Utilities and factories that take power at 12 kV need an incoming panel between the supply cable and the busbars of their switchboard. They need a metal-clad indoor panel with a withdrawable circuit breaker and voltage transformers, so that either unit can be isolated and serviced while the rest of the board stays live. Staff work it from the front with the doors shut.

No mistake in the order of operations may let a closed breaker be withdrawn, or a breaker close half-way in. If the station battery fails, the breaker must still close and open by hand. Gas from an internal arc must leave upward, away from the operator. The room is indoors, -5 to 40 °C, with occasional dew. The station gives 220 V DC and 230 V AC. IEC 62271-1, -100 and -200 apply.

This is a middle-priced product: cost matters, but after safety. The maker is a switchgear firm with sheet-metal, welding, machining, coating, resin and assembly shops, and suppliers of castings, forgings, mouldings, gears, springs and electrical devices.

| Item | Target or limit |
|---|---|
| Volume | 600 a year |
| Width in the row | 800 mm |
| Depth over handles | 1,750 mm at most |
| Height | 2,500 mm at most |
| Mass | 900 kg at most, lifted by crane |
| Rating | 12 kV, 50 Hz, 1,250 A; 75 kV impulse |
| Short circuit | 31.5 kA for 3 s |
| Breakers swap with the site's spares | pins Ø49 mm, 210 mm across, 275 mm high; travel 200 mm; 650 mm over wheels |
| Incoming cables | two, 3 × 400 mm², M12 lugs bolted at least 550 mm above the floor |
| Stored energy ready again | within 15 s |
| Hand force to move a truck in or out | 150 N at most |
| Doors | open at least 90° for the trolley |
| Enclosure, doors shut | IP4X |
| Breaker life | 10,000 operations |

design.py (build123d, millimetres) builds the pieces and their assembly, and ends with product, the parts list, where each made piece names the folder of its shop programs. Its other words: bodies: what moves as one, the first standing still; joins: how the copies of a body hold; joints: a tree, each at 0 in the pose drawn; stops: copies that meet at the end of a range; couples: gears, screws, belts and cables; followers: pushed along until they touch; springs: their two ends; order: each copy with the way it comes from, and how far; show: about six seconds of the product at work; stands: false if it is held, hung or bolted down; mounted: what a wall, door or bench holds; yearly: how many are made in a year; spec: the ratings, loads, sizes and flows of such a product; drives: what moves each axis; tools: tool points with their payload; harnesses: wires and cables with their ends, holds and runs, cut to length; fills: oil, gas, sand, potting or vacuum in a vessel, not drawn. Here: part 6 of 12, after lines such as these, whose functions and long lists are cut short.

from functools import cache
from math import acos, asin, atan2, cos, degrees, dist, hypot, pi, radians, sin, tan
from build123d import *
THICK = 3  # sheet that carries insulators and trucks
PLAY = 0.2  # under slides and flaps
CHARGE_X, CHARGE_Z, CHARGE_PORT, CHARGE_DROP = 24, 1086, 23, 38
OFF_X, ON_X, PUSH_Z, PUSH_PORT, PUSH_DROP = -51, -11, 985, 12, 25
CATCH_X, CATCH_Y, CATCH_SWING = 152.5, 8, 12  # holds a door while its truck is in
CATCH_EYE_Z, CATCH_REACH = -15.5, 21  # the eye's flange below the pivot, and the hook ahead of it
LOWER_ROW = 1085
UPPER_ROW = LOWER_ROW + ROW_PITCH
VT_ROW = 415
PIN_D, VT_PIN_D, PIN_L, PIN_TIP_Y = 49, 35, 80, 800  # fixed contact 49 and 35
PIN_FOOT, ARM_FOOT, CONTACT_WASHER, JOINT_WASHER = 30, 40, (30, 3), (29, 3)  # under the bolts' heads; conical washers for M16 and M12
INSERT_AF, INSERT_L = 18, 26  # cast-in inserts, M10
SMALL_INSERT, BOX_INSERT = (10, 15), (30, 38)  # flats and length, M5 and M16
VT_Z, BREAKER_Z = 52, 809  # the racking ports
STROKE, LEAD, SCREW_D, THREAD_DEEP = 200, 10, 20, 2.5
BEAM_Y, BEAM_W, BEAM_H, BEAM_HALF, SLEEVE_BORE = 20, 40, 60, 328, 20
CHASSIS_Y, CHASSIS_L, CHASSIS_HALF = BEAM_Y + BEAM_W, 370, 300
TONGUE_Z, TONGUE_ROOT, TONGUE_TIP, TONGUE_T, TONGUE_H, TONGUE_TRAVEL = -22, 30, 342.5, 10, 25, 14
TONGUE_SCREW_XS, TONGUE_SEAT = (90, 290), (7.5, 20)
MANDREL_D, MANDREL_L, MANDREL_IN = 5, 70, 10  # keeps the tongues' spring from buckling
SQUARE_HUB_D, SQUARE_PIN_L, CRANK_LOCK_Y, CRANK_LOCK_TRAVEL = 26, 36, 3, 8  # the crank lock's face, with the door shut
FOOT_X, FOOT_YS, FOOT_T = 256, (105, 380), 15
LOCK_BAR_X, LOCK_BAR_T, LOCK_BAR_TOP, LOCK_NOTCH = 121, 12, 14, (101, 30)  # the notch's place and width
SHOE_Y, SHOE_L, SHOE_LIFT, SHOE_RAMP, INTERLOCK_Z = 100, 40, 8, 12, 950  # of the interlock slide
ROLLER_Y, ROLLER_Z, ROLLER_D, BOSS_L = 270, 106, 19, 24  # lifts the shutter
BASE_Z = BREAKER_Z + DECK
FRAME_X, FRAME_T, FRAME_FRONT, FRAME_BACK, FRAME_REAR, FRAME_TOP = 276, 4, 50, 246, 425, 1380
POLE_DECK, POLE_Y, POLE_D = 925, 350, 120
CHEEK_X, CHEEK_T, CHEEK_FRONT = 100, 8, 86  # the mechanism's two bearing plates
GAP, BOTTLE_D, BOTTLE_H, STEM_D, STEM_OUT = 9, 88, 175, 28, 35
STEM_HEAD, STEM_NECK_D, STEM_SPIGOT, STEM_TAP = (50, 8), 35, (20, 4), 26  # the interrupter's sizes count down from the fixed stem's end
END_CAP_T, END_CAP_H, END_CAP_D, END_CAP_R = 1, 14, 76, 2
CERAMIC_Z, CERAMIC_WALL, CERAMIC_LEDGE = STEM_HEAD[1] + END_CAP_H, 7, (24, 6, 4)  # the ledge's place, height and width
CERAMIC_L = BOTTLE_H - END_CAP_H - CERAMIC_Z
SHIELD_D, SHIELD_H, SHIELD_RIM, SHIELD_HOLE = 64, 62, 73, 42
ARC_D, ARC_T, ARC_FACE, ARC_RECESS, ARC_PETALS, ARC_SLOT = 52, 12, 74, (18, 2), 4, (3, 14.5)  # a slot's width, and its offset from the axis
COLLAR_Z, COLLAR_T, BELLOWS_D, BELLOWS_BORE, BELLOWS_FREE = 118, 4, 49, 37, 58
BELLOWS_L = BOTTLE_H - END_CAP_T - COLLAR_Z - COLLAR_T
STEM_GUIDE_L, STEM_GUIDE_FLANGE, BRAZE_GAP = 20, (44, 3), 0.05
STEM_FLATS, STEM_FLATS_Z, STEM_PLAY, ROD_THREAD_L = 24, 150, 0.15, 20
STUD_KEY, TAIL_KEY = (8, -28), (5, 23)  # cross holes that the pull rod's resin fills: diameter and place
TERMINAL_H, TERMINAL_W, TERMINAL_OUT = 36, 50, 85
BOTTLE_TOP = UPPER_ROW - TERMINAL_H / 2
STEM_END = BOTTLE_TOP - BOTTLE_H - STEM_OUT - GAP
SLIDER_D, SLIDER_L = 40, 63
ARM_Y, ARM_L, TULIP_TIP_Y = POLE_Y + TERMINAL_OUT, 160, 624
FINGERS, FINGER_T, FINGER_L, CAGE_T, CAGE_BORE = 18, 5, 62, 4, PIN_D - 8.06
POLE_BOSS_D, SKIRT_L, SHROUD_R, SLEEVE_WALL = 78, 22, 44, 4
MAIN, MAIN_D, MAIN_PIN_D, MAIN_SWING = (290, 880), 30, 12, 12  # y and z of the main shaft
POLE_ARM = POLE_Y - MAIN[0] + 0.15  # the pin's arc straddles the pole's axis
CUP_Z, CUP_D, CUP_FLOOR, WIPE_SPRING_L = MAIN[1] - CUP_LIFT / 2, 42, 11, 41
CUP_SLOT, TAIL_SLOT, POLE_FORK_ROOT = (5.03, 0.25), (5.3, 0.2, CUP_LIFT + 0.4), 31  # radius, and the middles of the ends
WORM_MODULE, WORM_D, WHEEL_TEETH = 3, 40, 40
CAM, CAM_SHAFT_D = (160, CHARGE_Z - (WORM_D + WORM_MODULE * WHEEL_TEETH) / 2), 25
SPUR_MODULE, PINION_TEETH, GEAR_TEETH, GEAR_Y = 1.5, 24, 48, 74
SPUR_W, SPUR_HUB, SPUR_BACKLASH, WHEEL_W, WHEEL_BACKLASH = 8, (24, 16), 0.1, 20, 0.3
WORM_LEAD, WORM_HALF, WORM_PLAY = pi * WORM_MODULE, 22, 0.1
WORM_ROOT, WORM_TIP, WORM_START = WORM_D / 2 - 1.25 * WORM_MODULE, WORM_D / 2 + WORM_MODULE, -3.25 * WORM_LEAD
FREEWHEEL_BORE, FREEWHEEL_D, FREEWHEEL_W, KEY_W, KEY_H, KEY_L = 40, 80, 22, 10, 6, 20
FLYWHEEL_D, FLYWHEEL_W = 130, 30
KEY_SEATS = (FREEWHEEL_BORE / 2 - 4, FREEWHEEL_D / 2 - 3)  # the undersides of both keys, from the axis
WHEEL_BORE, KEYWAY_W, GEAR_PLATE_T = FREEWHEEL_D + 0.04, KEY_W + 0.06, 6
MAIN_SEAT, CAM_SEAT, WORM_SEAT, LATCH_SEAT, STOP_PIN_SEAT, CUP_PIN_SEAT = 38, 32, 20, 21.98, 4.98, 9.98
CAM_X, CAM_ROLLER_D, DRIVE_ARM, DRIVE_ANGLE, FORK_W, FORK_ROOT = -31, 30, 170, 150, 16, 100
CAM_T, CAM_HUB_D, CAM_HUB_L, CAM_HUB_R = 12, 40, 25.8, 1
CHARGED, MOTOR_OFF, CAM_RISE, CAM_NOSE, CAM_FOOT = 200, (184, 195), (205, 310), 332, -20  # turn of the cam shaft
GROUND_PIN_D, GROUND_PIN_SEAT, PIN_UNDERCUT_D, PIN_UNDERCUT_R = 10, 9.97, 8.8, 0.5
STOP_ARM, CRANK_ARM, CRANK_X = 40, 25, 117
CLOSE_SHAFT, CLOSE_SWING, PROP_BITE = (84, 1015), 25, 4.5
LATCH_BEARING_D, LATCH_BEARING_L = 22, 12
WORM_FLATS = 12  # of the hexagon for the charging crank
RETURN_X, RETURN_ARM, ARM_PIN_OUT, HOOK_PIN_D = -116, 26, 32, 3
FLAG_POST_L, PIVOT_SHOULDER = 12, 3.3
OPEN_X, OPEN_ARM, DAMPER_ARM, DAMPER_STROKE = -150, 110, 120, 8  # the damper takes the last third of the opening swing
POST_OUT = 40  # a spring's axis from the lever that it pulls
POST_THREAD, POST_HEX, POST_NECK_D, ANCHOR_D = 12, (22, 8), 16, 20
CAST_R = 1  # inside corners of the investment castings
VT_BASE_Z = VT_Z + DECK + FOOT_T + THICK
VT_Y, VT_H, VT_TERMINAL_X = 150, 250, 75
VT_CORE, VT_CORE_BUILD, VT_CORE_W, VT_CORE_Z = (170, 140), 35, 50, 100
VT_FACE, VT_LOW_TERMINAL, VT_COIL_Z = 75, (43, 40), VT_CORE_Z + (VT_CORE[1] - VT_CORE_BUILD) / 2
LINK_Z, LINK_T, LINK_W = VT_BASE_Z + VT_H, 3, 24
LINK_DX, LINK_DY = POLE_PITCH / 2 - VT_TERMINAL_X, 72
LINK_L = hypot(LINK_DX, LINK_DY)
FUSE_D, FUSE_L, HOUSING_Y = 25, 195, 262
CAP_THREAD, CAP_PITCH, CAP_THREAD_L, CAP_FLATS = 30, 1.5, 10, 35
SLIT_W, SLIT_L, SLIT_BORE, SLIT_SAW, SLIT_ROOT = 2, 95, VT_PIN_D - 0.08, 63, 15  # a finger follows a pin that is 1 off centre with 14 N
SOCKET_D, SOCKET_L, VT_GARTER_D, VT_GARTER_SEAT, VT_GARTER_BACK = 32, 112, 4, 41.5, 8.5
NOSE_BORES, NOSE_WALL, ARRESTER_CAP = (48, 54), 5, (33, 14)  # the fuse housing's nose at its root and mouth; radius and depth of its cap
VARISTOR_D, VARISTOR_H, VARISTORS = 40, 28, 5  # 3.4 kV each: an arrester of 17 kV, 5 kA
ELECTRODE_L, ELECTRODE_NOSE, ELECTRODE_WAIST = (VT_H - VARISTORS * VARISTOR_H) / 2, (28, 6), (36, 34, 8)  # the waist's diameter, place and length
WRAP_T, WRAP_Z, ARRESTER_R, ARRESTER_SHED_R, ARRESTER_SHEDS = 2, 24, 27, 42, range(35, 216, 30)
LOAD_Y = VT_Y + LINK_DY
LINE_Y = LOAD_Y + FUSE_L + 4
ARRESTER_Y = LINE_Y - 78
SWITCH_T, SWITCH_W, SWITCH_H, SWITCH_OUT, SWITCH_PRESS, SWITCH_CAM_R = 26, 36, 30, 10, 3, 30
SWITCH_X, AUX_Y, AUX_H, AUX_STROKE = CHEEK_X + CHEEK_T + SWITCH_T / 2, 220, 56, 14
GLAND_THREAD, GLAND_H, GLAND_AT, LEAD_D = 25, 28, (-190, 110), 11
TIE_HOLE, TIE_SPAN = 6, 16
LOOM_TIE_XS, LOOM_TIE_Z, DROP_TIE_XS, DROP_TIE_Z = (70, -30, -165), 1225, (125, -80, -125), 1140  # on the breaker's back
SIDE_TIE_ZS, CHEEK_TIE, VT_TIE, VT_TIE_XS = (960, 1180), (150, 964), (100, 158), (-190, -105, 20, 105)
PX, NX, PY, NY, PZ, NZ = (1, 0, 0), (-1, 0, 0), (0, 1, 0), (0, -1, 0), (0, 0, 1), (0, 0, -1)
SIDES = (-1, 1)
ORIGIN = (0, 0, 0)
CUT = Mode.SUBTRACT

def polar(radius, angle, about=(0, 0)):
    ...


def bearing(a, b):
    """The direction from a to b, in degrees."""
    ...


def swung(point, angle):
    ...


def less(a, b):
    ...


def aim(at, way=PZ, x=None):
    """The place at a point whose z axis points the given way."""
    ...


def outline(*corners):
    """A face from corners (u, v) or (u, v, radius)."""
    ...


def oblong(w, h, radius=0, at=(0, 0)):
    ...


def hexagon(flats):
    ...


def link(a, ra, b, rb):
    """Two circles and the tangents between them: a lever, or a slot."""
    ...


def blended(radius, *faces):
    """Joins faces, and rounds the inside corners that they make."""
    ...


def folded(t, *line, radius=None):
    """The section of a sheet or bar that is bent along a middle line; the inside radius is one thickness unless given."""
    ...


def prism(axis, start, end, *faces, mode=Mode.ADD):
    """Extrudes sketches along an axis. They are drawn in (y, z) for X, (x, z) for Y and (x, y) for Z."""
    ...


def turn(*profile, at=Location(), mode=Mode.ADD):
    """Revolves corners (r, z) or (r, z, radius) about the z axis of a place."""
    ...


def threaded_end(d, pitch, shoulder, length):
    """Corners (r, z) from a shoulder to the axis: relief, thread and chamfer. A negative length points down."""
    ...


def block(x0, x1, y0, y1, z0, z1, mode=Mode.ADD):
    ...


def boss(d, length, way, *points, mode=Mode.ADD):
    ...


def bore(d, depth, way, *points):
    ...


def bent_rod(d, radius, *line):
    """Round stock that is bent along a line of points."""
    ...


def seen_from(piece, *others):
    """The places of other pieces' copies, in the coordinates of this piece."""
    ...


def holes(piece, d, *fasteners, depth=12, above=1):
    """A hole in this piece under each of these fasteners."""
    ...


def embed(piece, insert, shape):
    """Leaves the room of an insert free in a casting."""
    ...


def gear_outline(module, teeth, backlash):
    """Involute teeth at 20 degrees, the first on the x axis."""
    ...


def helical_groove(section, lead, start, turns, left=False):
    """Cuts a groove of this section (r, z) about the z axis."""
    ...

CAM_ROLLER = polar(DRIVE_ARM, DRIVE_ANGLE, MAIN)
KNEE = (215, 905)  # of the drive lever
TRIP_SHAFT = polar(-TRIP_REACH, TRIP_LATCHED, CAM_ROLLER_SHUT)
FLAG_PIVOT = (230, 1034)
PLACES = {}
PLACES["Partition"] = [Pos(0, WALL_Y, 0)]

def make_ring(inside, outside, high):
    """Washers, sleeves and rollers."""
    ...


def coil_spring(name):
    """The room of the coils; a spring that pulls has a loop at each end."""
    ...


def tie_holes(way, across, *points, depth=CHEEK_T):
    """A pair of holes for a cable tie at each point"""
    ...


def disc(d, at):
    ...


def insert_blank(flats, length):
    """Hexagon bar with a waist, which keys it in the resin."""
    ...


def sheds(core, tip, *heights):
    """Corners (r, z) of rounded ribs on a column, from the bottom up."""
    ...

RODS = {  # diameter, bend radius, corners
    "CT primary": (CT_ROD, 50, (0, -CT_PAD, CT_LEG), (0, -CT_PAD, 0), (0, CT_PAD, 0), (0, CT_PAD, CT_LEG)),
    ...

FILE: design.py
def make_crank_square():  # square 14 for the racking crank, whose clutch slips at 10 N m; the tulips take 6
    stop = PLACES["Crank square"][0].position.Y - CRANK_LOCK_Y + CRANK_LOCK_TRAVEL
    with BuildPart() as drive:
        turn((0, 0), (SQUARE_HUB_D / 2, 0), (SQUARE_HUB_D / 2, stop), (16, stop), (16, 18), (0, 18))  # its collar stops the crank lock
        prism("Z", 18, 32, oblong(14, 14, 1))
        bore(14, 15, PZ, ORIGIN)
        holes("Crank square", 5, "Square pin", depth=SQUARE_PIN_L)
    return drive.part


def make_tongue():
    length, h = TONGUE_TIP - TONGUE_ROOT, TONGUE_H / 2
    with BuildPart() as tongue:
        prism("Y", -TONGUE_T / 2, TONGUE_T / 2, outline((0, -h), (length - 3, -h), (length, 3 - h), (length, h - 3), (length - 3, h), (0, h)))
        prism("Y", -TONGUE_T / 2, TONGUE_T / 2, *[link((x - TONGUE_ROOT + 0.1, 0), 4.1, (x - TONGUE_ROOT + TONGUE_TRAVEL - 0.1, 0), 4.1) for x in TONGUE_SCREW_XS], mode=CUT)
        (d, depth), r = TONGUE_SEAT, MANDREL_D / 2
        turn((0, 0), (d / 2, 0), (d / 2, depth), (r, depth + 0.75), (r, depth + MANDREL_IN), (0, depth + MANDREL_IN), at=aim(ORIGIN, PX), mode=CUT)
    return tongue.part


def make_tongue_handle():
    return bent_rod(*RODS["Tongue handle"])


def make_tongue_spring():
    return coil_spring("Tongue spring")


def make_door_catch():
    """The chassis lifts the tail; when the truck leaves, the tail falls and the hook rises into the door's eye.
    The hook lies below the pivot, so a pull on the door draws it further in."""
    hook, tip = -CATCH_REACH, CATCH_EYE_Z - THICK / 2 - 1
    with BuildPart() as catch:
        prism("X", -THICK / 2, THICK / 2, outline((hook - 8, tip - 13, 3), (1, tip - 13, 4), (1, -8), (4, -8), (11, -5), (18, -5), (34, -8), (56, -8), (84, 12), (84, 14), (50, 14, 5),
                                                  (30, 8, 5), (-9, 8, 5), (-9, tip - 5, 2), (hook, tip - 5), (hook, tip), (hook - 5, tip), (hook - 8, tip - 3)))
        bore(8.2, THICK, PX, (-THICK / 2, 0, 0))
    return catch.part


def make_catch_lug():
    with BuildPart() as lug:
        block(0, 10, -8, BEAM_Y - CATCH_Y, -8, 8)
        bore(6, 10, PX, ORIGIN)
    return lug.part


def make_lock_bar():
    """At the test and at the service position it has a notch for the lock finger, and a dip for the interlock slide."""
    t, top, flat, (notch, wide) = LOCK_BAR_T / 2, LOCK_BAR_TOP, SHOE_L / 2 - 1.5, LOCK_NOTCH
    dip = outline((-flat - SHOE_RAMP, top), (-flat, top - SHOE_LIFT, 2), (flat, top - SHOE_LIFT, 2), (flat + SHOE_RAMP, top))
    with BuildPart() as bar:
        block(-t, t, 0, STROKE + 135, -16, top)
        for y in (0, STROKE):
            prism("X", -t, t, oblong(wide, 2 * top, 2, (notch + y, top)), dip.moved(Pos(SHOE_Y - CHASSIS_Y + y, 0)), mode=CUT)
    return bar.part


def make_foot_bar():
    with BuildPart() as bar:
        prism("Z", 0, FOOT_T, oblong(2 * (FRAME_X - FOOT_X), FOOT_YS[1] - FOOT_YS[0] + 50))
        holes("Foot bar", 12, "Foot bolt", depth=20)
    return bar.part


# ================================================================ VT truck
def make_vt_base():
    x, top = FRAME_X + FRAME_T - THICK / 2, VT_Z + ROLLER_Z + 20 - VT_BASE_Z
    with BuildPart() as base:
        prism("Y", -182, 175, folded(THICK, (-x, top), (-x, -THICK / 2), (x, -THICK / 2), (x, top)))
        holes("VT base", 11, "VT base bolt")
        bore(TIE_HOLE, THICK, NZ, *[(at, -173, 0) for at in VT_TIE_XS])
        holes("VT base", 24, "Deck grommet", above=2 * FOOT_T)
        tie_holes(PX, PY, (-x - THICK, VT_TIE[0] - sum(FOOT_YS) / 2, VT_TIE[1] - VT_BASE_Z))
    return base.part


def make_vt_core():
    with BuildPart() as core:
        prism("Y", -VT_CORE_W / 2, VT_CORE_W / 2, oblong(*VT_CORE, VT_CORE_BUILD + 4))
        prism("Y", -VT_CORE_W / 2, VT_CORE_W / 2, oblong(*[size - 2 * VT_CORE_BUILD for size in VT_CORE], 4), mode=CUT)
    return core.part


def vt_coil(inside, outside, length):
    """A winding between these distances from the core's top leg."""
    with BuildPart() as coil:
        for gap, mode in ((outside, Mode.ADD), (inside, CUT)):
            prism("X", -length / 2, length / 2, oblong(VT_CORE_W + 2 * gap, VT_CORE_BUILD + 2 * gap, gap), mode=mode)
    return coil.part


def make_vt_secondary():  # 240 turns, 100 V
    return vt_coil(0, 7, 90)


def make_vt_former():  # insulating paper between the windings; the primary is wound on it
    return vt_coil(7, 15, 76)


def make_vt_primary():  # 24,000 turns, 10 kV
    return vt_coil(15, 39, 60)


def make_vt_secondary_lead():
    return bent_rod(*RODS["VT secondary lead"])


def make_vt_primary_lead():
    return bent_rod(*RODS["VT primary lead"])


def make_vt_earth_lead():  # earths the core through one of the feet
    return bent_rod(*RODS["VT earth lead"])


def make_vt_body():
    shoulder = VT_H - 25
    with BuildPart() as body:
        prism("X", -100, 100, outline((-VT_FACE, 0), (VT_FACE, 0), (VT_FACE, shoulder, 45), (-VT_FACE, shoulder, 45)))
        for s in SIDES:
            turn((0, shoulder - 10), (24, shoulder - 10), (18, VT_H - 1, 3), (0, VT_H - 1), at=Pos(s * VT_TERMINAL_X, 0, 0))
        for name, shape in (("VT terminal", insert_blank(*SMALL_INSERT)), ("VT insert", insert_blank(INSERT_AF, INSERT_L)), ("VT top insert", insert_blank(INSERT_AF, INSERT_L)),
                            ("VT secondary lead", make_vt_secondary_lead()), ("VT secondary", make_vt_secondary()), ("VT core", make_vt_core()),
                            ("VT primary lead", make_vt_primary_lead()), ("VT primary", make_vt_primary()), ("VT former", make_vt_former()), ("VT earth lead", make_vt_earth_lead())):
            embed("VT body", name, shape)
    return body.part


def fuse_seat(foot):
    """The bores of a terminal: for the fuse's cap, for the cap or arm that shuts it in, and M10 in its foot."""
    bore(FUSE_D + 0.2, 40, PY, (0, -20, 0))
    bore(CAP_THREAD, CAP_THREAD_L + 4, NY, (0, 20, 0))
    bore(10, 24, PZ, foot)


def make_fuse_terminal(bored=True):
    drop = VT_ROW - LINK_Z - LINK_T
    with BuildPart() as terminal:
        boss(40, 40, PY, (0, -20, 0))
        block(-10, 10, -10, 10, -drop, 0)
        fillet(terminal.edges(Select.NEW), CAST_R)
        if bored:
            fuse_seat((0, 0, -drop))
    return terminal.part


def make_line_terminal(bored=True):
    """Its arm runs forward in the resin, and stands on the arrester."""
    y, drop = ARRESTER_Y - LINE_Y, VT_ROW - LINK_Z
    with BuildPart() as terminal:
        boss(40, 40, PY, (0, -20, 0))
        prism("X", -10, 10, outline((10, 0), (-10, 0), (-10, 30 - drop, 5), (y - 10, 30 - drop, 5), (y - 10, -drop), (y + 10, -drop), (y + 10, 14 - drop, 5), (10, 14 - drop, 15)))
        fillet(terminal.edges(Select.NEW), CAST_R)
        turn((0, 0), (11, 0), (11, 20.5, CAST_R), (0, 20.5), at=aim(ORIGIN, PX))  # pad for the gate
        if bored:
            fuse_seat((0, y, -drop))
    return terminal.part


def make_fuse_housing():
    """In service its nose carries the contact arm past the shutter and into the contact box, and its cap covers the arrester's head."""
    high, start, seat, mouth = VT_ROW - VT_BASE_Z, LOAD_Y - 20 - HOUSING_Y, LINE_Y + 20 - HOUSING_Y, TULIP_TIP_Y - HOUSING_Y
    (root, flare), (cap, deep), arrester, barrel = [d / 2 for d in NOSE_BORES], ARRESTER_CAP, ARRESTER_Y - HOUSING_Y, aim((0, 0, high), PY)
    with BuildPart() as housing:
        prism("Z", 0, 30, oblong(70, 70, 12))
        turn((0, 0), (24, 0), *sheds(24, 35, *range(55, 206, 30)), (24, high), (0, high))
        turn((0, start), (root + NOSE_WALL, start), (root + NOSE_WALL, seat), (flare + NOSE_WALL, mouth, 3), (0, mouth), at=barrel)
        boss(38, VT_ROW - LINK_Z - LINK_T - 2, NZ, (0, LOAD_Y - HOUSING_Y, high))
        prism("X", -19, 19, outline((arrester - 19, high), (arrester - 19, VT_H + 5), (seat - 1, VT_H + 5, 24), (seat - 1, high)))  # round the line terminal's arm
        turn((0, VT_H + 1), (ARRESTER_R + 0.3, VT_H + 1, 2), (ARRESTER_R + 0.6, VT_H - deep), (cap, VT_H - deep, 2), (cap, VT_H + 9, 3), (0, VT_H + 9), at=Pos(0, arrester, 0))
        turn((0, start), (FUSE_D / 2 + 1.5, start), (FUSE_D / 2 + 1.5, seat), (root, seat), (flare, mouth), (0, mouth), at=barrel, mode=CUT)
        for name, shape in (("Fuse terminal", make_fuse_terminal(False)), ("Line terminal", make_line_terminal(False)), ("Housing insert", insert_blank(INSERT_AF, INSERT_L))):
            embed("Fuse housing", name, shape)
    return housing.part


def make_fuse():
    r = FUSE_D / 2
    with BuildPart() as fuse:
        turn((0, 0), (r, 0), (r, 24), (r - 0.7, 24), (r - 0.7, FUSE_L - 24), (r, FUSE_L - 24), (r, FUSE_L), (0, FUSE_L))
    return fuse.part


def make_fuse_cap():
    with BuildPart() as cap:
        prism("Z", 0, 10, hexagon(CAP_FLATS))
        turn((0, 0), *threaded_end(CAP_THREAD, CAP_PITCH, 0, -CAP_THREAD_L))
        bore(21, 8, PZ, (0, 0, -CAP_THREAD_L))
    return cap.part


def make_fuse_spring():
    return coil_spring("Fuse spring")


def make_vt_contact_arm(slit=True):  # tulip 35: six long fingers, which a garter spring presses on the pin
    tip, r, hollow = TULIP_TIP_Y - LINE_Y - 20, SLIT_BORE / 2, SOCKET_D / 2
    near, far, saw = tip - VT_GARTER_BACK - VT_GARTER_D / 2 - 0.1, tip - VT_GARTER_BACK + VT_GARTER_D / 2 + 0.1, SLIT_SAW / 2
    with BuildPart() as arm:
        turn((0, -22), (12, -22), (12, -CAP_THREAD_L), *threaded_end(CAP_THREAD, CAP_PITCH, 0, -CAP_THREAD_L)[-2::-1], (hollow + 2.5, 0), (hollow + 2.5, tip - 44),
             (22, tip - 36), (22, near), (VT_GARTER_SEAT / 2, near), (VT_GARTER_SEAT / 2, far), (22, far), (22, tip, 1), (r + 3, tip), (r, tip - 5), (r, tip - 12),
             (r + 1.5, tip - 12), (r + 1.5, tip - 30), (r, tip - 30), (r, tip - 32), (hollow, tip - 32), (hollow, tip - SOCKET_L), (0, tip - SOCKET_L))
        if slit:
            with BuildPart(mode=Mode.PRIVATE) as kerf:
                prism("Y", -SLIT_W / 2, SLIT_W / 2, link((SLIT_ROOT + saw, tip - SLIT_L), saw, (SLIT_ROOT + saw, tip), saw))
            with PolarLocations(0, 6):
                add(kerf.part, mode=CUT)
    return arm.part


def make_vt_garter_spring():
    with BuildPart() as spring:
        Torus((VT_GARTER_SEAT + VT_GARTER_D) / 2, VT_GARTER_D / 2)
    return spring.part


def make_varistor_column():
    with BuildPart() as column:
        for k in range(VARISTORS):
            turn((0, 0), (VARISTOR_D / 2 - 0.5, 0), (VARISTOR_D / 2, 0.5), (VARISTOR_D / 2, VARISTOR_H - 0.5), (VARISTOR_D / 2 - 0.5, VARISTOR_H), (0, VARISTOR_H),
                 at=Pos(0, 0, k * VARISTOR_H))
    return column.part


def make_arrester_electrode(tapped=True):
    (nose, shoulder), (waist, at, length), r = ELECTRODE_NOSE, ELECTRODE_WAIST, VARISTOR_D / 2
    with BuildPart() as electrode:
        turn((0, 0), (nose / 2, 0), (nose / 2, shoulder), (r, shoulder, 3), (r, at), (waist / 2, at), (waist / 2, at + length), (r, at + length), (r, ELECTRODE_L), (0, ELECTRODE_L))
        if tapped:
            bore(10, 22, PZ, ORIGIN)
    return electrode.part


def make_arrester_wrap():
    """Glass roving in resin: it is wound into the electrodes' waists, and holds the varistors pressed between them."""
    with BuildPart() as wrap:
        boss(VARISTOR_D + 2 * WRAP_T, VT_H - 2 * WRAP_Z, PZ, (0, 0, WRAP_Z))
        bore(VARISTOR_D, VARISTORS * VARISTOR_H, PZ, (0, 0, ELECTRODE_L))
        embed("Arrester wrap", "Arrester electrode", make_arrester_electrode(False))
    return wrap.part


def make_arrester():
    """The silicone housing, which is moulded over the wrapped column."""
    with BuildPart() as housing:
        turn((0, 1), (ARRESTER_R, 1, 4), *sheds(ARRESTER_R, ARRESTER_SHED_R, *ARRESTER_SHEDS), (ARRESTER_R, VT_H - 1, 4), (0, VT_H - 1))
        bore(VARISTOR_D + 2 * WRAP_T, VT_H - 2 * WRAP_Z, PZ, (0, 0, WRAP_Z))
        embed("Arrester", "Arrester electrode", make_arrester_electrode(False))
    return housing.part


def make_link():
    with BuildPart() as strap:
        prism("Z", 0, LINK_T, link((0, 0), LINK_W / 2, (LINK_L, 0), LINK_W / 2))
        bore(11, LINK_T, PZ, ORIGIN, (LINK_L, 0, 0))
    return strap.part


def make_vee_link():
    ends = [(s * LINK_DX, -LINK_DY) for s in SIDES]
    with BuildPart() as strap:
        for end in ends:
            prism("Z", 0, LINK_T, link((0, 0), LINK_W / 2, end, LINK_W / 2))
        bore(11, LINK_T, PZ, ORIGIN, *[(*end, 0) for end in ends])
    return strap.part


# ================================================================ breaker frame and poles
def about_main(*corners):
    """A plate's outline, from corners (y, z) in the panel to the main shaft as origin."""
    return outline(*[(*less(corner, MAIN), *corner[2:]) for corner in corners])


def make_frame_side():
    t, back = FRAME_T / 2, FRAME_BACK + FRAME_T + 6
    with BuildPart() as side:
        prism("X", -t, t, about_main((FRAME_FRONT, BASE_Z + 6), (CHASSIS_Y + 8, BASE_Z + 6), (CHASSIS_Y + 14, BASE_Z), (FRAME_REAR, BASE_Z), (FRAME_REAR, POLE_DECK + 10, 4),
                                     (330, POLE_DECK + 10, 20), (back, 1020, 20), (back, FRAME_TOP, 4), (FRAME_FRONT, FRAME_TOP)))
        prism("X", -t, t, disc(MAIN_SEAT, (0, 0)), disc(30, less((200, FRAME_TOP - 60), MAIN)), mode=CUT)  # bush seat, lifting hole
        prism("X", -t, t, disc(32, less(CAM, MAIN)), *[disc(LATCH_BEARING_D + 2, less(shaft, MAIN)) for shaft in (TRIP_SHAFT, CLOSE_SHAFT)], mode=CUT)  # the short shafts go in here
        bore(5, FRAME_T, PX, *[(-t, place.position.Y, place.position.Z) for place in seen_from("Frame side", "Fascia screw")[:2]])
        tie_holes(PX, PY, *[(-t, *less((GLAND_AT[1], z), MAIN)) for z in SIDE_TIE_ZS])
    return side.part


def make_frame_back():
    t, top, rear = FRAME_T / 2, FRAME_TOP - POLE_DECK - FRAME_T / 2, FRAME_REAR - FRAME_BACK - FRAME_T / 2
    with BuildPart() as back:
        prism("X", -FRAME_X, FRAME_X, folded(FRAME_T, (FRAME_FRONT - FRAME_BACK, top), (t, top), (t, -t), (rear, -t), (rear, -36)))
        holes("Frame back", CUP_D + 8.2, "Cup guide")
        holes("Frame back", 11, "Pole bolt")
        holes("Frame back", WORM_SEAT, "Worm bush")
        holes("Frame back", GLAND_THREAD, "Lead gland")
        tie_holes(PY, PZ, *[(x, 0, LOOM_TIE_Z - POLE_DECK) for x in LOOM_TIE_XS])
        tie_holes(PY, PX, *[(x, 0, DROP_TIE_Z - POLE_DECK) for x in DROP_TIE_XS])
    return back.part


def cheek(name):
    t, top, under = CHEEK_T / 2, FRAME_TOP - FRAME_T, POLE_DECK - FRAME_T
    with BuildPart() as plate:
        prism("X", -t, t, about_main((66, BASE_Z + 4, 4), (335, BASE_Z + 4, 10), (335, under), (FRAME_BACK, under), (FRAME_BACK, top, 6), (CHEEK_FRONT, top),
                                     (CHEEK_FRONT, CHARGE_Z - 22), (66, CHARGE_Z - 42)))
        prism("X", -t, t, disc(MAIN_SEAT, (0, 0)), disc(CAM_SEAT, less(CAM, MAIN)), *[disc(LATCH_SEAT, less(shaft, MAIN)) for shaft in (TRIP_SHAFT, CLOSE_SHAFT)],
              oblong(70, 120, 20, less((156, 1240), MAIN)), oblong(40, 36, 10, less((FRAME_BACK, LOOM_TIE_Z), MAIN)), mode=CUT)  # hand hole, notch for the loom
        holes(name, 5, "Gear plate screw", depth=20)
        holes(name, STOP_PIN_SEAT, "Stop pin", above=CHEEK_T)
        holes(name, HOOK_PIN_D, "Hook pin", above=CHEEK_T)
        holes(name, 4.5, "Coil screw", "Cheek switch screw")
        tie_holes(PX, PZ, (-t, *less(CHEEK_TIE, MAIN)))
    return plate.part


def make_left_cheek():
    return cheek("Left cheek")


def make_right_cheek():
    return cheek("Right cheek")


def make_spring_anchor():
    with BuildPart() as rod:
        boss(ANCHOR_D, FRAME_X - CHEEK_X - CHEEK_T, PZ, ORIGIN)
    return rod.part


def spun_cup(hole, d, high, rim):
    """The middle line (r, z) of a cup with a flat rim."""
    t = END_CAP_T / 2
    return (hole / 2, t), (d / 2 - t, t), (d / 2 - t, high - t), (rim / 2, high - t)


CUPS = {"Interrupter cap": spun_cup(STEM_NECK_D + 2 * BRAZE_GAP, END_CAP_D, END_CAP_H, BOTTLE_D), "Vapour shield": spun_cup(SHIELD_HOLE, SHIELD_D, SHIELD_H, SHIELD_RIM)}


def spun(name):
    with BuildPart() as cup:
        revolve(folded(END_CAP_T, *CUPS[name], radius=END_CAP_R).moved(Plane.XZ.location), Axis.Z)
    return cup.part


def make_interrupter_cap():
    return spun("Interrupter cap")


def make_vapour_shield():  # keeps the arc's metal vapour off the ceramic and the bellows
    return spun("Vapour shield")


def make_interrupter_ceramic(stock=0):
    """The shield hangs on the ledge; stock is what the grinder takes off each end."""
    (at, high, wide), outside, inside = CERAMIC_LEDGE, BOTTLE_D / 2, BOTTLE_D / 2 - CERAMIC_WALL
    with BuildPart() as tube:
        turn((inside, -stock), (outside, -stock), (outside, CERAMIC_L + stock), (inside, CERAMIC_L + stock), (inside, at + high + wide, 3), (inside - wide, at + high, 3),
             (inside - wide, at, 1), (inside, at))
    return tube.part


def make_fixed_stem():
    (head, shoulder), (spigot, reach), seat = STEM_HEAD, STEM_SPIGOT, ARC_FACE - ARC_T
    with BuildPart() as stem:
        turn((0, 0), (head / 2, 0), (head / 2, shoulder), (STEM_NECK_D / 2, shoulder), (STEM_NECK_D / 2, seat), (spigot / 2, seat), (spigot / 2, seat + reach), (0, seat + reach))
        chamfer(stem.edges().sort_by(Axis.Z)[-1], 0.5)
        bore(12, STEM_TAP, PZ, ORIGIN)
    return stem.part


def make_moving_stem():
    """The bellows is brazed under its collar. Two flats run in the guide, so that no torque reaches the bellows."""
    (spigot, reach), seat, end, r = STEM_SPIGOT, ARC_FACE + GAP + ARC_T, BOTTLE_TOP - STEM_END, STEM_D / 2
    with BuildPart() as stem:
        turn((0, seat - reach), (spigot / 2, seat - reach), (spigot / 2, seat), (r, seat), (r, COLLAR_Z, 2), (BELLOWS_D / 2, COLLAR_Z, 2),
             (BELLOWS_D / 2, COLLAR_Z + COLLAR_T), (r, COLLAR_Z + COLLAR_T, 2), (r, end), (0, end))
        chamfer([stem.edges().sort_by(Axis.Z)[k] for k in (0, -1)], 0.5)
        bore(12, STEM_TAP, NZ, (0, 0, end))
        for s in SIDES:
            block(s * STEM_FLATS / 2, s * r, -r, r, STEM_FLATS_Z, end, CUT)
    return stem.part


def make_arcing_contact(stock=0):
    """The slots bend the current, whose field drives the arc round the rim."""
    (spigot, reach), (recess, deep), (wide, offset) = STEM_SPIGOT, ARC_RECESS, ARC_SLOT
    socket = spigot / 2 + BRAZE_GAP - stock
    with BuildPart() as contact:
        turn((0, reach + 0.5), (socket, reach + 0.5), (socket, -stock), (ARC_D / 2, -stock), (ARC_D / 2, ARC_T, 3), (recess / 2 + deep, ARC_T), (recess / 2, ARC_T - deep),
             (0, ARC_T - deep))
        with BuildSketch():
            with PolarLocations(offset, ARC_PETALS):
                add(link((0, 0), wide / 2, (0, ARC_D / 2), wide / 2))
        extrude(amount=ARC_T, both=True, mode=CUT)
    return contact.part


def make_bellows():
    return make_ring(BELLOWS_BORE, BELLOWS_D, BELLOWS_L)


def make_stem_guide():
    (flange, thick), outside = STEM_GUIDE_FLANGE, STEM_NECK_D / 2 - 0.1
    with BuildPart() as guide:
        turn((0, -thick), (flange / 2, -thick), (flange / 2, 0), (outside, 0), (outside, STEM_GUIDE_L - 1), (outside - 1, STEM_GUIDE_L), (0, STEM_GUIDE_L))
        with BuildSketch():
            Circle(STEM_D / 2 + STEM_PLAY)
            Rectangle(STEM_FLATS + 2 * STEM_PLAY, flange, mode=Mode.INTERSECT)
            fillet(vertices(), 3.1)
        extrude(amount=STEM_GUIDE_L, both=True, mode=CUT)
    return guide.part


def interrupter_outside():
    """The sealed interrupter, as it stands in the pole's mould."""
    (head, shoulder), r, bend = STEM_HEAD, END_CAP_D / 2, END_CAP_R + END_CAP_T
    top, foot = CERAMIC_Z - END_CAP_T, CERAMIC_Z + CERAMIC_L + END_CAP_T
    with BuildPart() as bottle:
        turn((0, 0), (head / 2, 0), (head / 2, shoulder), (r, shoulder, bend), (r, top, END_CAP_R), (BOTTLE_D / 2, top), (BOTTLE_D / 2, foot), (r, foot, END_CAP_R),
             (r, BOTTLE_H, bend), (0, BOTTLE_H))
    return bottle.part


def terminal_blank(eye):
    with BuildPart() as blank:
        boss(eye, TERMINAL_H, PZ, (0, 0, -TERMINAL_H / 2))
        block(-TERMINAL_W / 2, TERMINAL_W / 2, 0, TERMINAL_OUT, -TERMINAL_H / 2, TERMINAL_H / 2)
        fillet([edge for edge in blank.edges().filter_by(Axis.Z) if 1 < edge.center().Y < TERMINAL_OUT - 1], 10)
    return blank.part


def make_upper_terminal():
    with BuildPart() as terminal:
        add(terminal_blank(60))
        Hole(6.5)
        holes("Upper terminal", 19, "Bottle bolt", depth=0, above=TERMINAL_H)
        bore(16, 30, NY, (0, TERMINAL_OUT, 0))
    return terminal.part


def make_lower_terminal():
    with BuildPart() as terminal:
        add(terminal_blank(70))
        Hole(SLIDER_D / 2 + 0.2)
        holes("Lower terminal", SLIDER_D + 1.5, "Sliding contact", depth=0.1, above=12.1)
        bore(16, 30, NY, (0, TERMINAL_OUT, 0))
    return terminal.part


def make_sliding_contact():
    with BuildPart() as band:
        add(make_ring(SLIDER_D, SLIDER_D + 1.5, 12))
        block(-2, 2, -SLIDER_D, 0, 0, 12, CUT)
    return band.part


def make_pole():
    """Resin round the interrupter and both terminals, open below for the pull rod."""
    r, rows = POLE_D / 2, (LOWER_ROW - POLE_DECK, UPPER_ROW - POLE_DECK)
    under, bottle = rows[0] - TERMINAL_H / 2, BOTTLE_TOP - BOTTLE_H - POLE_DECK
    with BuildPart() as pole:
        turn((0, 0), (r - 4, 0), *sheds(r - 4, r + 4, 48, 68, 88, 108), (r - 4, 118), (r, 126), (r - 3, rows[1] + 44, 30), (0, rows[1] + 44))
        prism("Z", 0, 30, oblong(POLE_D + 4, 138, 16))
        boss(POLE_BOSS_D, TERMINAL_OUT - 1, PY, *[(0, 0, z) for z in rows])
        turn((0, 0), (45, 0), (45, 3), (42, 3), (38, under - 8), (28, under), (28, bottle), (0, bottle), mode=CUT)
        for name, shape in (("Fixed stem", interrupter_outside()), ("Upper terminal", terminal_blank(60)), ("Lower terminal", terminal_blank(70)),
                            ("Pole insert", insert_blank(INSERT_AF, INSERT_L))):
            embed("Pole", name, shape)
    return pole.part


def make_moving_conductor():
    """It is screwed tight against the interrupter's stem with a pin spanner, before the pull rod goes in."""
    r = SLIDER_D / 2
    with BuildPart() as conductor:
        turn((0, 0), (r, 0, 1), (r, SLIDER_L - 4), (r - 2, SLIDER_L), *threaded_end(12, 1.75, SLIDER_L, ROD_THREAD_L))
        bore(12, STEM_TAP, PZ, ORIGIN)
        bore(5, 6, PZ, *[(s * (r - 6), 0, 0) for s in SIDES])
    return conductor.part


def make_rod_stud():
    """M12, into the moving conductor. Its collar stands clear: half turns set the wipe, and leave the tail's slot in line with the cup pin."""
    d, z = STUD_KEY
    with BuildPart() as stud:
        turn((0, -40), (11, -40, 4), (11, -16), (7, -16), (7, -4), (14, -4), (14, -1), *threaded_end(12, 1.75, -1, ROD_THREAD_L))
        bore(d, 22, PX, (-11, 0, z))
    return stud.part


def make_rod_tail():
    """Its slot gives the wipe: the pin pulls it open, and the spring pushes it shut."""
    seat = CUP_FLOOR + WIPE_SPRING_L
    with BuildPart() as tail:
        turn((0, -12), (7.9, -12), (7.9, seat), (16, seat), (16, seat + 4), (7, seat + 4), (7, seat + 18), (10, seat + 18), (10, seat + 28, 4), (0, seat + 28))
        prism("X", -8, 8, link((0, TAIL_SLOT[1]), TAIL_SLOT[0], (0, TAIL_SLOT[2]), TAIL_SLOT[0]), mode=CUT)
        bore(TAIL_KEY[0], 20, PX, (-10, 0, seat + TAIL_KEY[1]))
    return tail.part


def make_pull_rod():
    length = STEM_END - SLIDER_L - CUP_Z - CUP_FLOOR - WIPE_SPRING_L - 8
    with BuildPart() as rod:
        turn((0, 0), (16, 0), *sheds(16, 30, 24, 44, 64, 84, 104), (16, length), (0, length))
        embed("Pull rod", "Rod stud", make_rod_stud())
        embed("Pull rod", "Rod tail", make_rod_tail())
    return rod.part


def make_spring_cup():
    top = CUP_FLOOR + WIPE_SPRING_L + 2
    with BuildPart() as cup:
        turn((8, -13), (CUP_D / 2 - 1, -13), (CUP_D / 2 - 0.05, -12), (CUP_D / 2 - 0.05, top), (16.5, top), (16.5, CUP_FLOOR), (8, CUP_FLOOR))
        prism("X", -CUP_D / 2, CUP_D / 2, link((-CUP_SLOT[1], 0), CUP_SLOT[0], (CUP_SLOT[1], 0), CUP_SLOT[0]), mode=CUT)
    return cup.part


def make_cup_guide():
    r = CUP_D / 2
    with BuildPart() as guide:
        turn((r + 0.05, -18), (r + 3, -18), (r + 4, -16), (r + 4, 0), (44.8, 0), (44.8, 3), (r + 0.05, 3))  # its flange centres the pole
    return guide.part


def make_contact_arm():
    r, groove, well = PIN_D / 2, TULIP_TIP_Y - FINGER_L - ARM_Y + 7, (CONTACT_WASHER[0] + 1) / 2
    with BuildPart() as arm:
        turn((8.5, 0), (r + 2, 0), (r + 2, groove - 9), (r, groove - 5), (r, groove + 4), (r + 2, groove + 7), (r + 2, ARM_L - CAGE_T), (r - 4, ARM_L - CAGE_T), (r - 4, ARM_L),
             (well, ARM_L), (well, ARM_FOOT), (8.5, ARM_FOOT))
    return arm.part


def make_arm_sleeve():
    """Its skirt is sealed over the pole's boss with silicone, and its shroud covers the tulip: no bare metal faces the open shutter."""
    bore_r, skirt, tip = PIN_D / 2 + 2.1, POLE_BOSS_D / 2 + 0.1, TULIP_TIP_Y - ARM_Y
    floor = tip - FINGER_L - 3
    with BuildPart() as sleeve:
        turn((bore_r, 0), (skirt, 0), (skirt, -SKIRT_L), (skirt + 5, -SKIRT_L, 2), (skirt + 5, 5, 4), (37, 12, 4), (36, floor - 18, 4), (SHROUD_R + SLEEVE_WALL, floor - 5, 4),
             (SHROUD_R + SLEEVE_WALL, tip, 2), (SHROUD_R, tip), (SHROUD_R - 0.6, floor, 2), (bore_r, floor))
    return sleeve.part


def finger_outline():
    """x runs outward from the pin's skin; the notch hangs on the cage, with room to follow a pin that is 2 off centre."""
    half = ((4, 0, 2.5), (0, 5, 4), (0, 9, 4), (4, 14, 4), (4, 28.9), (7, 28.9))
    back = ((13.5, 0, 2.5), (13.5, 8, 2.5), (11, 11, 2.5), (11, 13, 2.5), (16, 19, 4))
    other_end = lambda corners: [(x, FINGER_L - z, *radius) for x, z, *radius in corners]
    return *half, *other_end(half[::-1]), *other_end(back), *back[::-1]


def make_tulip_finger():  # tulip 49
    with BuildPart() as finger:
        prism("Y", -FINGER_T / 2, FINGER_T / 2, outline(*finger_outline()))
    return finger.part


def make_finger_cage():
    with BuildPart() as cage:
        with BuildSketch():
            Circle(PIN_D / 2 + 13)
            Circle(CAGE_BORE / 2, mode=CUT)
            with PolarLocations(PIN_D / 2 + 15.6, FINGERS):
                Rectangle(20, FINGER_T + 0.3, mode=CUT)
        extrude(amount=CAGE_T)
    return cage.part


def make_garter_spring():
    with BuildPart() as spring:
        Torus(hypot(PIN_D / 2 + 11, FINGER_T / 2) + 3, 3)
    return spring.part


# ================================================================ main shaft
def shaft(name, d, start, end, *pins, play=0.04):
    """Ground bar along x, drilled for cross pins, which are given as (piece, diameter)."""
    with BuildPart() as bar:
        boss(d - play, end - start, PX, (start, 0, 0))
        chamfer(bar.edges().filter_by(GeomType.CIRCLE), 1)
        for pin, pin_d in pins:
            holes(name, pin_d, pin, depth=50)
    return bar.part


def pinned_hub(name, d, pin, pin_d):
    bore(d, 200, PX, (-100, 0, 0))
    holes(name, pin_d, pin, depth=max(2 * d, 36), above=5)


def make_main_shaft():
    return shaft("Main shaft", MAIN_D, -FRAME_X - 16, FRAME_X + 16, ("Main shaft pin", MAIN_PIN_D))


def fork(width, root, mouth):
    return outline((-width / 2, root, CAST_R), (width / 2, root, CAST_R), (width / 2, mouth), (-width / 2, mouth))


def make_pole_lever():
    with BuildPart() as lever:
        prism("X", -30, 30, link((0, 0), 25, (POLE_ARM, 0), 13))
        prism("Z", -30, 30, fork(CUP_D + 1, POLE_FORK_ROOT, 80), mode=CUT)
        bore(CUP_PIN_SEAT, 60, PX, (-30, POLE_ARM, 0))
        pinned_hub("Pole lever", MAIN_D, "Main shaft pin", MAIN_PIN_D)
    return lever.part


def make_drive_lever():
    knee, tip = less(KNEE, MAIN), less(CAM_ROLLER, MAIN)
    with BuildPart() as lever:
        prism("X", -28, 14, blended(12, link((0, 0), 25, knee, 16), link(knee, 16, tip, 12)))
        prism("Z", -30, DRIVE_ARM, outline((-14, -DRIVE_ARM), (-14, -25, 4), (-30, -22), (-30, -DRIVE_ARM)), mode=CUT)
        prism("Z", -30, DRIVE_ARM, outline((0.5, 30), (0.5, -27, CAST_R), (15, -27), (15, 30)), mode=CUT)  # clears the middle pole's lever
        prism("Z", 0, DRIVE_ARM, fork(FORK_W, -FORK_ROOT, -DRIVE_ARM), mode=CUT)  # the cam runs in this fork
        bore(GROUND_PIN_SEAT, 28, PX, (-14, *tip))
        holes("Drive lever", 4, "Flag screw")
        pinned_hub("Drive lever", MAIN_D, "Main shaft pin", MAIN_PIN_D)
    return lever.part


def ground_pin(tip, shoulder, head_d, head_t):
    """A round undercut lets the grinding wheel run out under the head."""
    r, root, groove = GROUND_PIN_D / 2, PIN_UNDERCUT_D / 2, shoulder - 2 * PIN_UNDERCUT_R
    with BuildPart() as pin:
        turn((0, tip), (4.5, tip), (r, tip + 1), (r, groove), (root, groove, PIN_UNDERCUT_R), (root, shoulder, PIN_UNDERCUT_R),
             (head_d / 2, shoulder), (head_d / 2, shoulder + head_t), (0, shoulder + head_t))
    return pin.part


def make_roller_pin():
    return ground_pin(OFF_X - CAM_X - 19, 0, 16, 3)


def make_opening_lever():
    with BuildPart() as lever:
        prism("X", 0, 12, blended(12, disc(50, (0, 0)), link((0, 0), 14, (-DAMPER_ARM - 8, 0), 14)))
        boss(50, -CHEEK_X - 16.2 - OPEN_X, PX, ORIGIN)
        holes("Opening lever", 12, "Spring post")
        pinned_hub("Opening lever", MAIN_D, "Main shaft pin", MAIN_PIN_D)
    return lever.part


def make_lock_finger():
    """Drops into the lock bar as the breaker closes."""
    with BuildPart() as finger:
        prism("X", -4.8, 4.8, blended(12, disc(50, (0, 0)), outline((0, 14), (-145, 14, 10), (-145, -40), (-129, -40), (-129, -10, 8.5), (0, -14))))
        boss(50, 30, PX, (-4.8, 0, 0))
        pinned_hub("Lock finger", MAIN_D, "Main shaft pin", MAIN_PIN_D)
    return finger.part


def make_position_flag():
    t, face, low = 1.5, 62 - KNEE[0], 923 - KNEE[1]
    with BuildPart() as flag:
        prism("X", 0, t, outline((8, -8, 4), (8, 8, 4), (-20, 20, 10), (-100, 35, 20), (face + 20, low + 38), (face + 10, low + 38), (face + 10, low + 26),
                                 (face + 20, low + 26), (-103, 22, 20), (-25, 2, 10)))
        prism("Z", low + 26, low + 38, folded(t, (t / 2, face + 10), (t / 2, face + t / 2), (20, face + t / 2)))
        prism("Y", face, face + t, outline((-11, low), (20, low), (20, low + 26), (5, low + 26), (5, low + 24), (-11, low + 24)))
        holes("Position flag", 4.5, "Flag screw")
    return flag.part


def make_spring_post():
    with BuildPart() as post:
        turn(*threaded_end(12, 1.75, 0, -POST_THREAD)[::-1], (10, 0), (10, POST_OUT - 7), (POST_NECK_D / 2, POST_OUT - 5), (POST_NECK_D / 2, POST_OUT + 5),
             (10, POST_OUT + 7), (10, POST_OUT + 11), (0, POST_OUT + 11))
        prism("Z", 0, POST_HEX[1], hexagon(POST_HEX[0]))
    return post.part


def make_closing_spring():
    return coil_spring("Closing spring")


def make_opening_spring():
    return coil_spring("Opening spring")


def make_damper():
    with BuildPart() as body:
        boss(20, 79, PZ, (0, 0, 10))
        bore(6.4, 40, PZ, (0, 0, 10))
    return body.part


def make_damper_rod():
    with BuildPart() as rod:
        turn((0, 0), (7.5, 0, 3), (7.5, 7), (3.15, 7), (3.15, 50), (0, 50))
    return rod.part


def make_damper_block():
    with BuildPart() as holder:
        block(-19, -CHEEK_X - CHEEK_T - OPEN_X - 6, -17, FRAME_BACK - MAIN[0] + DAMPER_ARM, 0, 15)
        Hole(10)  # M20 x 1.5
    return holder.part


# ================================================================ spring drive
def make_cam_shaft():
    return shaft("Cam shaft", CAM_SHAFT_D, -SWITCH_X - 19, CRANK_X + 14, ("Cam shaft pin", 6))


def roller_track(cam_turn):
    """The roller's middle as the cam sees it; the rise is harmonic."""
    risen = min(max((cam_turn - CAM_RISE[0]) / (CAM_RISE[1] - CAM_RISE[0]), 0), 1)
    return swung(less(polar(DRIVE_ARM, DRIVE_ANGLE + MAIN_SWING * (1 - cos(pi * risen)) / 2, MAIN), CAM), -cam_turn)


def cam_point(cam_turn):
    return polar(CAM_ROLLER_D / 2, bearing(roller_track(cam_turn - 0.01), roller_track(cam_turn + 0.01)) - 90, roller_track(cam_turn))

def make_closing_cam():
    (start, end), hub = CAM_RISE, CAM_HUB_D / 2
    with BuildPart() as cam:
        with BuildSketch(Plane.YZ):
            with BuildLine():
                ThreePointArc(cam_point(CAM_FOOT), cam_point(90), cam_point(start))
                Spline(*[cam_point(angle) for angle in range(start, end + 1, 5)])
                ThreePointArc(cam_point(end), cam_point((end + CAM_NOSE) / 2), cam_point(CAM_NOSE))
                Line(cam_point(CAM_NOSE), cam_point(CAM_FOOT))
            make_face()
            fillet(vertices().sort_by_distance(cam_point(CAM_FOOT))[0], 8.5)
        extrude(amount=CAM_T / 2, both=True)
        turn((0, 0), (hub + CAM_HUB_R, 0), (hub + CAM_HUB_R, CAM_T / 2), (hub, CAM_T / 2, CAM_HUB_R), (hub, CAM_HUB_L), (0, CAM_HUB_L), at=aim(ORIGIN, PX))
        pinned_hub("Closing cam", CAM_SHAFT_D, "Cam shaft pin", 6)
    return cam.part


def make_stop_arm():
    with BuildPart() as arm:
        prism("X", 0, 14, link((0, 0), FREEWHEEL_BORE / 2 + 3, (STOP_ARM, 0), 10))
        boss(FREEWHEEL_BORE + 6, CHARGE_X - FREEWHEEL_W / 2 - ON_X - 6.1, PX, ORIGIN)  # up to the freewheel's inner ring
        holes("Stop arm", GROUND_PIN_SEAT, "Stop arm pin", depth=14)
        pinned_hub("Stop arm", CAM_SHAFT_D, "Cam shaft pin", 6)
    return arm.part


def make_stop_arm_pin():
    return ground_pin(-14, 10, 14, 1.5)


def make_crank():
    with BuildPart() as crank:
        prism("X", 0, 14, link((0, 0), 20, (0, CRANK_ARM), 15))
        holes("Crank", 12, "Spring post", depth=14)
        pinned_hub("Crank", CAM_SHAFT_D, "Cam shaft pin", 6)
    return crank.part


def make_eccentric():  # lifts the spring flag
    with BuildPart() as eccentric:
        boss(50, 16.3, PX, (-8, 0, -5))
        pinned_hub("Eccentric", CAM_SHAFT_D, "Cam shaft pin", 6)
    return eccentric.part


def make_spring_flag():
    face, low, rest = 68 - FLAG_PIVOT[0], 923 - FLAG_PIVOT[1], CAM[1] + 20 - FLAG_PIVOT[1]
    with BuildPart() as flag:
        prism("X", -THICK / 2, THICK / 2, outline((9, rest, 4), (9, 9, 4), (face - 5, 4, 6), (face - 5, low + 70, 10), (face + 8, low + 30, 10), (face + 8, low),
                                                  (face + 18, low), (face + 18, low + 32, 10), (face + 5, low + 72, 10), (face + 5, rest, 3)))
        prism("Z", low, low + 24, folded(THICK, (0, face + 10), (0, face + THICK / 2), (-23, face + THICK / 2)))
        bore(8.2, THICK, PX, (-THICK / 2, 0, 0))
    return flag.part


def make_flag_post():
    with BuildPart() as post:
        boss(16, FLAG_POST_L, PZ, ORIGIN)
        Hole(3)
    return post.part


def worm_gap(r):
    """The width of the worm's groove at a radius."""
    return WORM_LEAD / 2 + 2 * WORM_PLAY + 2 * (r - WORM_D / 2) * tan(radians(20))


def make_worm_shaft(threaded=True):
    """One start, right hand; the hexagon takes the hand crank, whose clutch slips at 5 N m when the latch stops the cam shaft."""
    fore, aft = CAM[0] - CHEEK_FRONT - 3.1, CAM[0] - FRAME_BACK + 3.1
    with BuildPart() as worm:
        turn((0, aft - 14), (6, aft - 14), (6.98, aft - 13), (6.98, aft), (11, aft), (11, -WORM_HALF), (WORM_TIP, -WORM_HALF), (WORM_TIP, WORM_HALF), (11, WORM_HALF),
             (11, fore), (6.98, fore), (6.98, fore + 40), (6.2, fore + 41), (0, fore + 41))
        if threaded:
            prism("Z", fore + 31, fore + 41, disc(16, (0, 0)) - hexagon(WORM_FLATS), mode=CUT)
            holes("Worm shaft", 4, "Gear pin", depth=24)
            helical_groove([(r, s * worm_gap(r) / 2) for r, s in ((WORM_ROOT, -1), (WORM_TIP + 0.5, -1), (WORM_TIP + 0.5, 1), (WORM_ROOT, 1))], WORM_LEAD, WORM_START, 7)
    return worm.part


def make_worm_wheel():
    teeth = gear_outline(WORM_MODULE, WHEEL_TEETH, WHEEL_BACKLASH).rotate(Axis.Z, 180 / WHEEL_TEETH)
    twist = degrees(WHEEL_W / WORM_D / WHEEL_TEETH)
    with BuildPart() as wheel:
        loft([teeth.moved(Pos(0, 0, s * WHEEL_W / 2) * Rot(0, 0, twist * s)) for s in SIDES], ruled=True)
        Hole(WHEEL_BORE / 2)
        block(0, KEY_SEATS[1] + KEY_H + PLAY, -KEYWAY_W / 2, KEYWAY_W / 2, -WHEEL_W, WHEEL_W, CUT)
    return wheel.part


def make_freewheel():
    with BuildPart() as clutch:
        add(make_ring(FREEWHEEL_BORE, FREEWHEEL_D, FREEWHEEL_W))
        for r in KEY_SEATS:
            block(r, r + KEY_H + PLAY, -KEY_W / 2, KEY_W / 2, 0, FREEWHEEL_W, CUT)
    return clutch.part


@cache
def make_key():
    with BuildPart() as key:
        prism("X", 0, KEY_H, link((0, (KEY_W - KEY_L) / 2), KEY_W / 2, (0, (KEY_L - KEY_W) / 2), KEY_W / 2))
    return key.part


def make_freewheel_hub():
    """Its flywheel tames the closing stroke: the contacts meet at 0.9 m/s, and the trip latch has time to fall in."""
    r, length = FREEWHEEL_BORE / 2 - 0.01, 79.9 - CHARGE_X + FREEWHEEL_W / 2
    with BuildPart() as hub:
        turn((0, 0), (r - 0.5, 0), (r, 0.5), (r, FREEWHEEL_W), (r + 2.5, FREEWHEEL_W), (r + 2.5, length - FLYWHEEL_W, 2),
             (FLYWHEEL_D / 2, length - FLYWHEEL_W, 1), (FLYWHEEL_D / 2, length, 1), (0, length))
        Hole(CAM_SHAFT_D / 2)
        embed("Freewheel hub", "Freewheel key", make_key())
        holes("Freewheel hub", 6, "Cam shaft pin", depth=50, above=5)
    return hub.part


def make_switch_cam():
    """Its lobe stops the motor past dead centre but short of the latch: the spring draws the shaft on to that, ahead of the freewheel.
    The motor starts again when the breaker has closed."""
    low, high, (foot, crest) = SWITCH_CAM_R, SWITCH_CAM_R + SWITCH_PRESS, MOTOR_OFF
    at = lambda r, cam_turn: polar(r, -cam_turn)
    with BuildPart() as cam:
        with BuildSketch(Plane.YZ):
            with BuildLine():
                ThreePointArc(at(low, CAM_NOSE + 8), at(low, 90), at(low, foot))
                Line(at(low, foot), at(high, crest))
                ThreePointArc(at(high, crest), at(high, 270), at(high, CAM_NOSE))
                Line(at(high, CAM_NOSE), at(low, CAM_NOSE + 8))
            make_face()
            fillet(vertices().sort_by_distance(at(low, CAM_NOSE + 8))[0], 6.5)
        extrude(amount=4, both=True)
        boss(40, 18, NX, ORIGIN)
        pinned_hub("Switch cam", CAM_SHAFT_D, "Cam shaft pin", 6)
    return cam.part


def spur(name, teeth, bore_d):
    with BuildPart() as gear:
        prism("Z", 0, SPUR_W, gear_outline(SPUR_MODULE, teeth, SPUR_BACKLASH))
        boss(*SPUR_HUB, PZ, ORIGIN)
        Hole(bore_d / 2)
        holes(name, 4, "Gear pin", depth=24)
    return gear.part


def make_spur_gear():
    return spur("Spur gear", GEAR_TEETH, 14)


def make_pinion():
    return spur("Pinion", PINION_TEETH, 12)


def make_gear_plate():
    with BuildPart() as plate:
        prism("Z", 0, GEAR_PLATE_T, oblong(2 * (CHEEK_X + CHEEK_T) + 8, 110, 3, (0, 37)))
        holes("Gear plate", WORM_SEAT, "Worm bush")
        holes("Gear plate", 32.2, "Charging motor", above=6)
        holes("Gear plate", 5.5, "Gear plate screw")
    return plate.part


def make_charging_motor():
    with BuildPart() as case:
        turn((0, -142), (26, -142), (26, -50), (28, -50), (28, 0), (16, 0), (16, 4), (6.05, 4), (6.05, -16), (0, -16))
        holes("Charging motor", 5, "Gear plate screw", depth=16)
    return case.part


def make_motor_shaft():
    with BuildPart() as output:
        boss(12, 46, PZ, (0, 0, -15.9))
        holes("Motor shaft", 4, "Gear pin", depth=24)
    return output.part
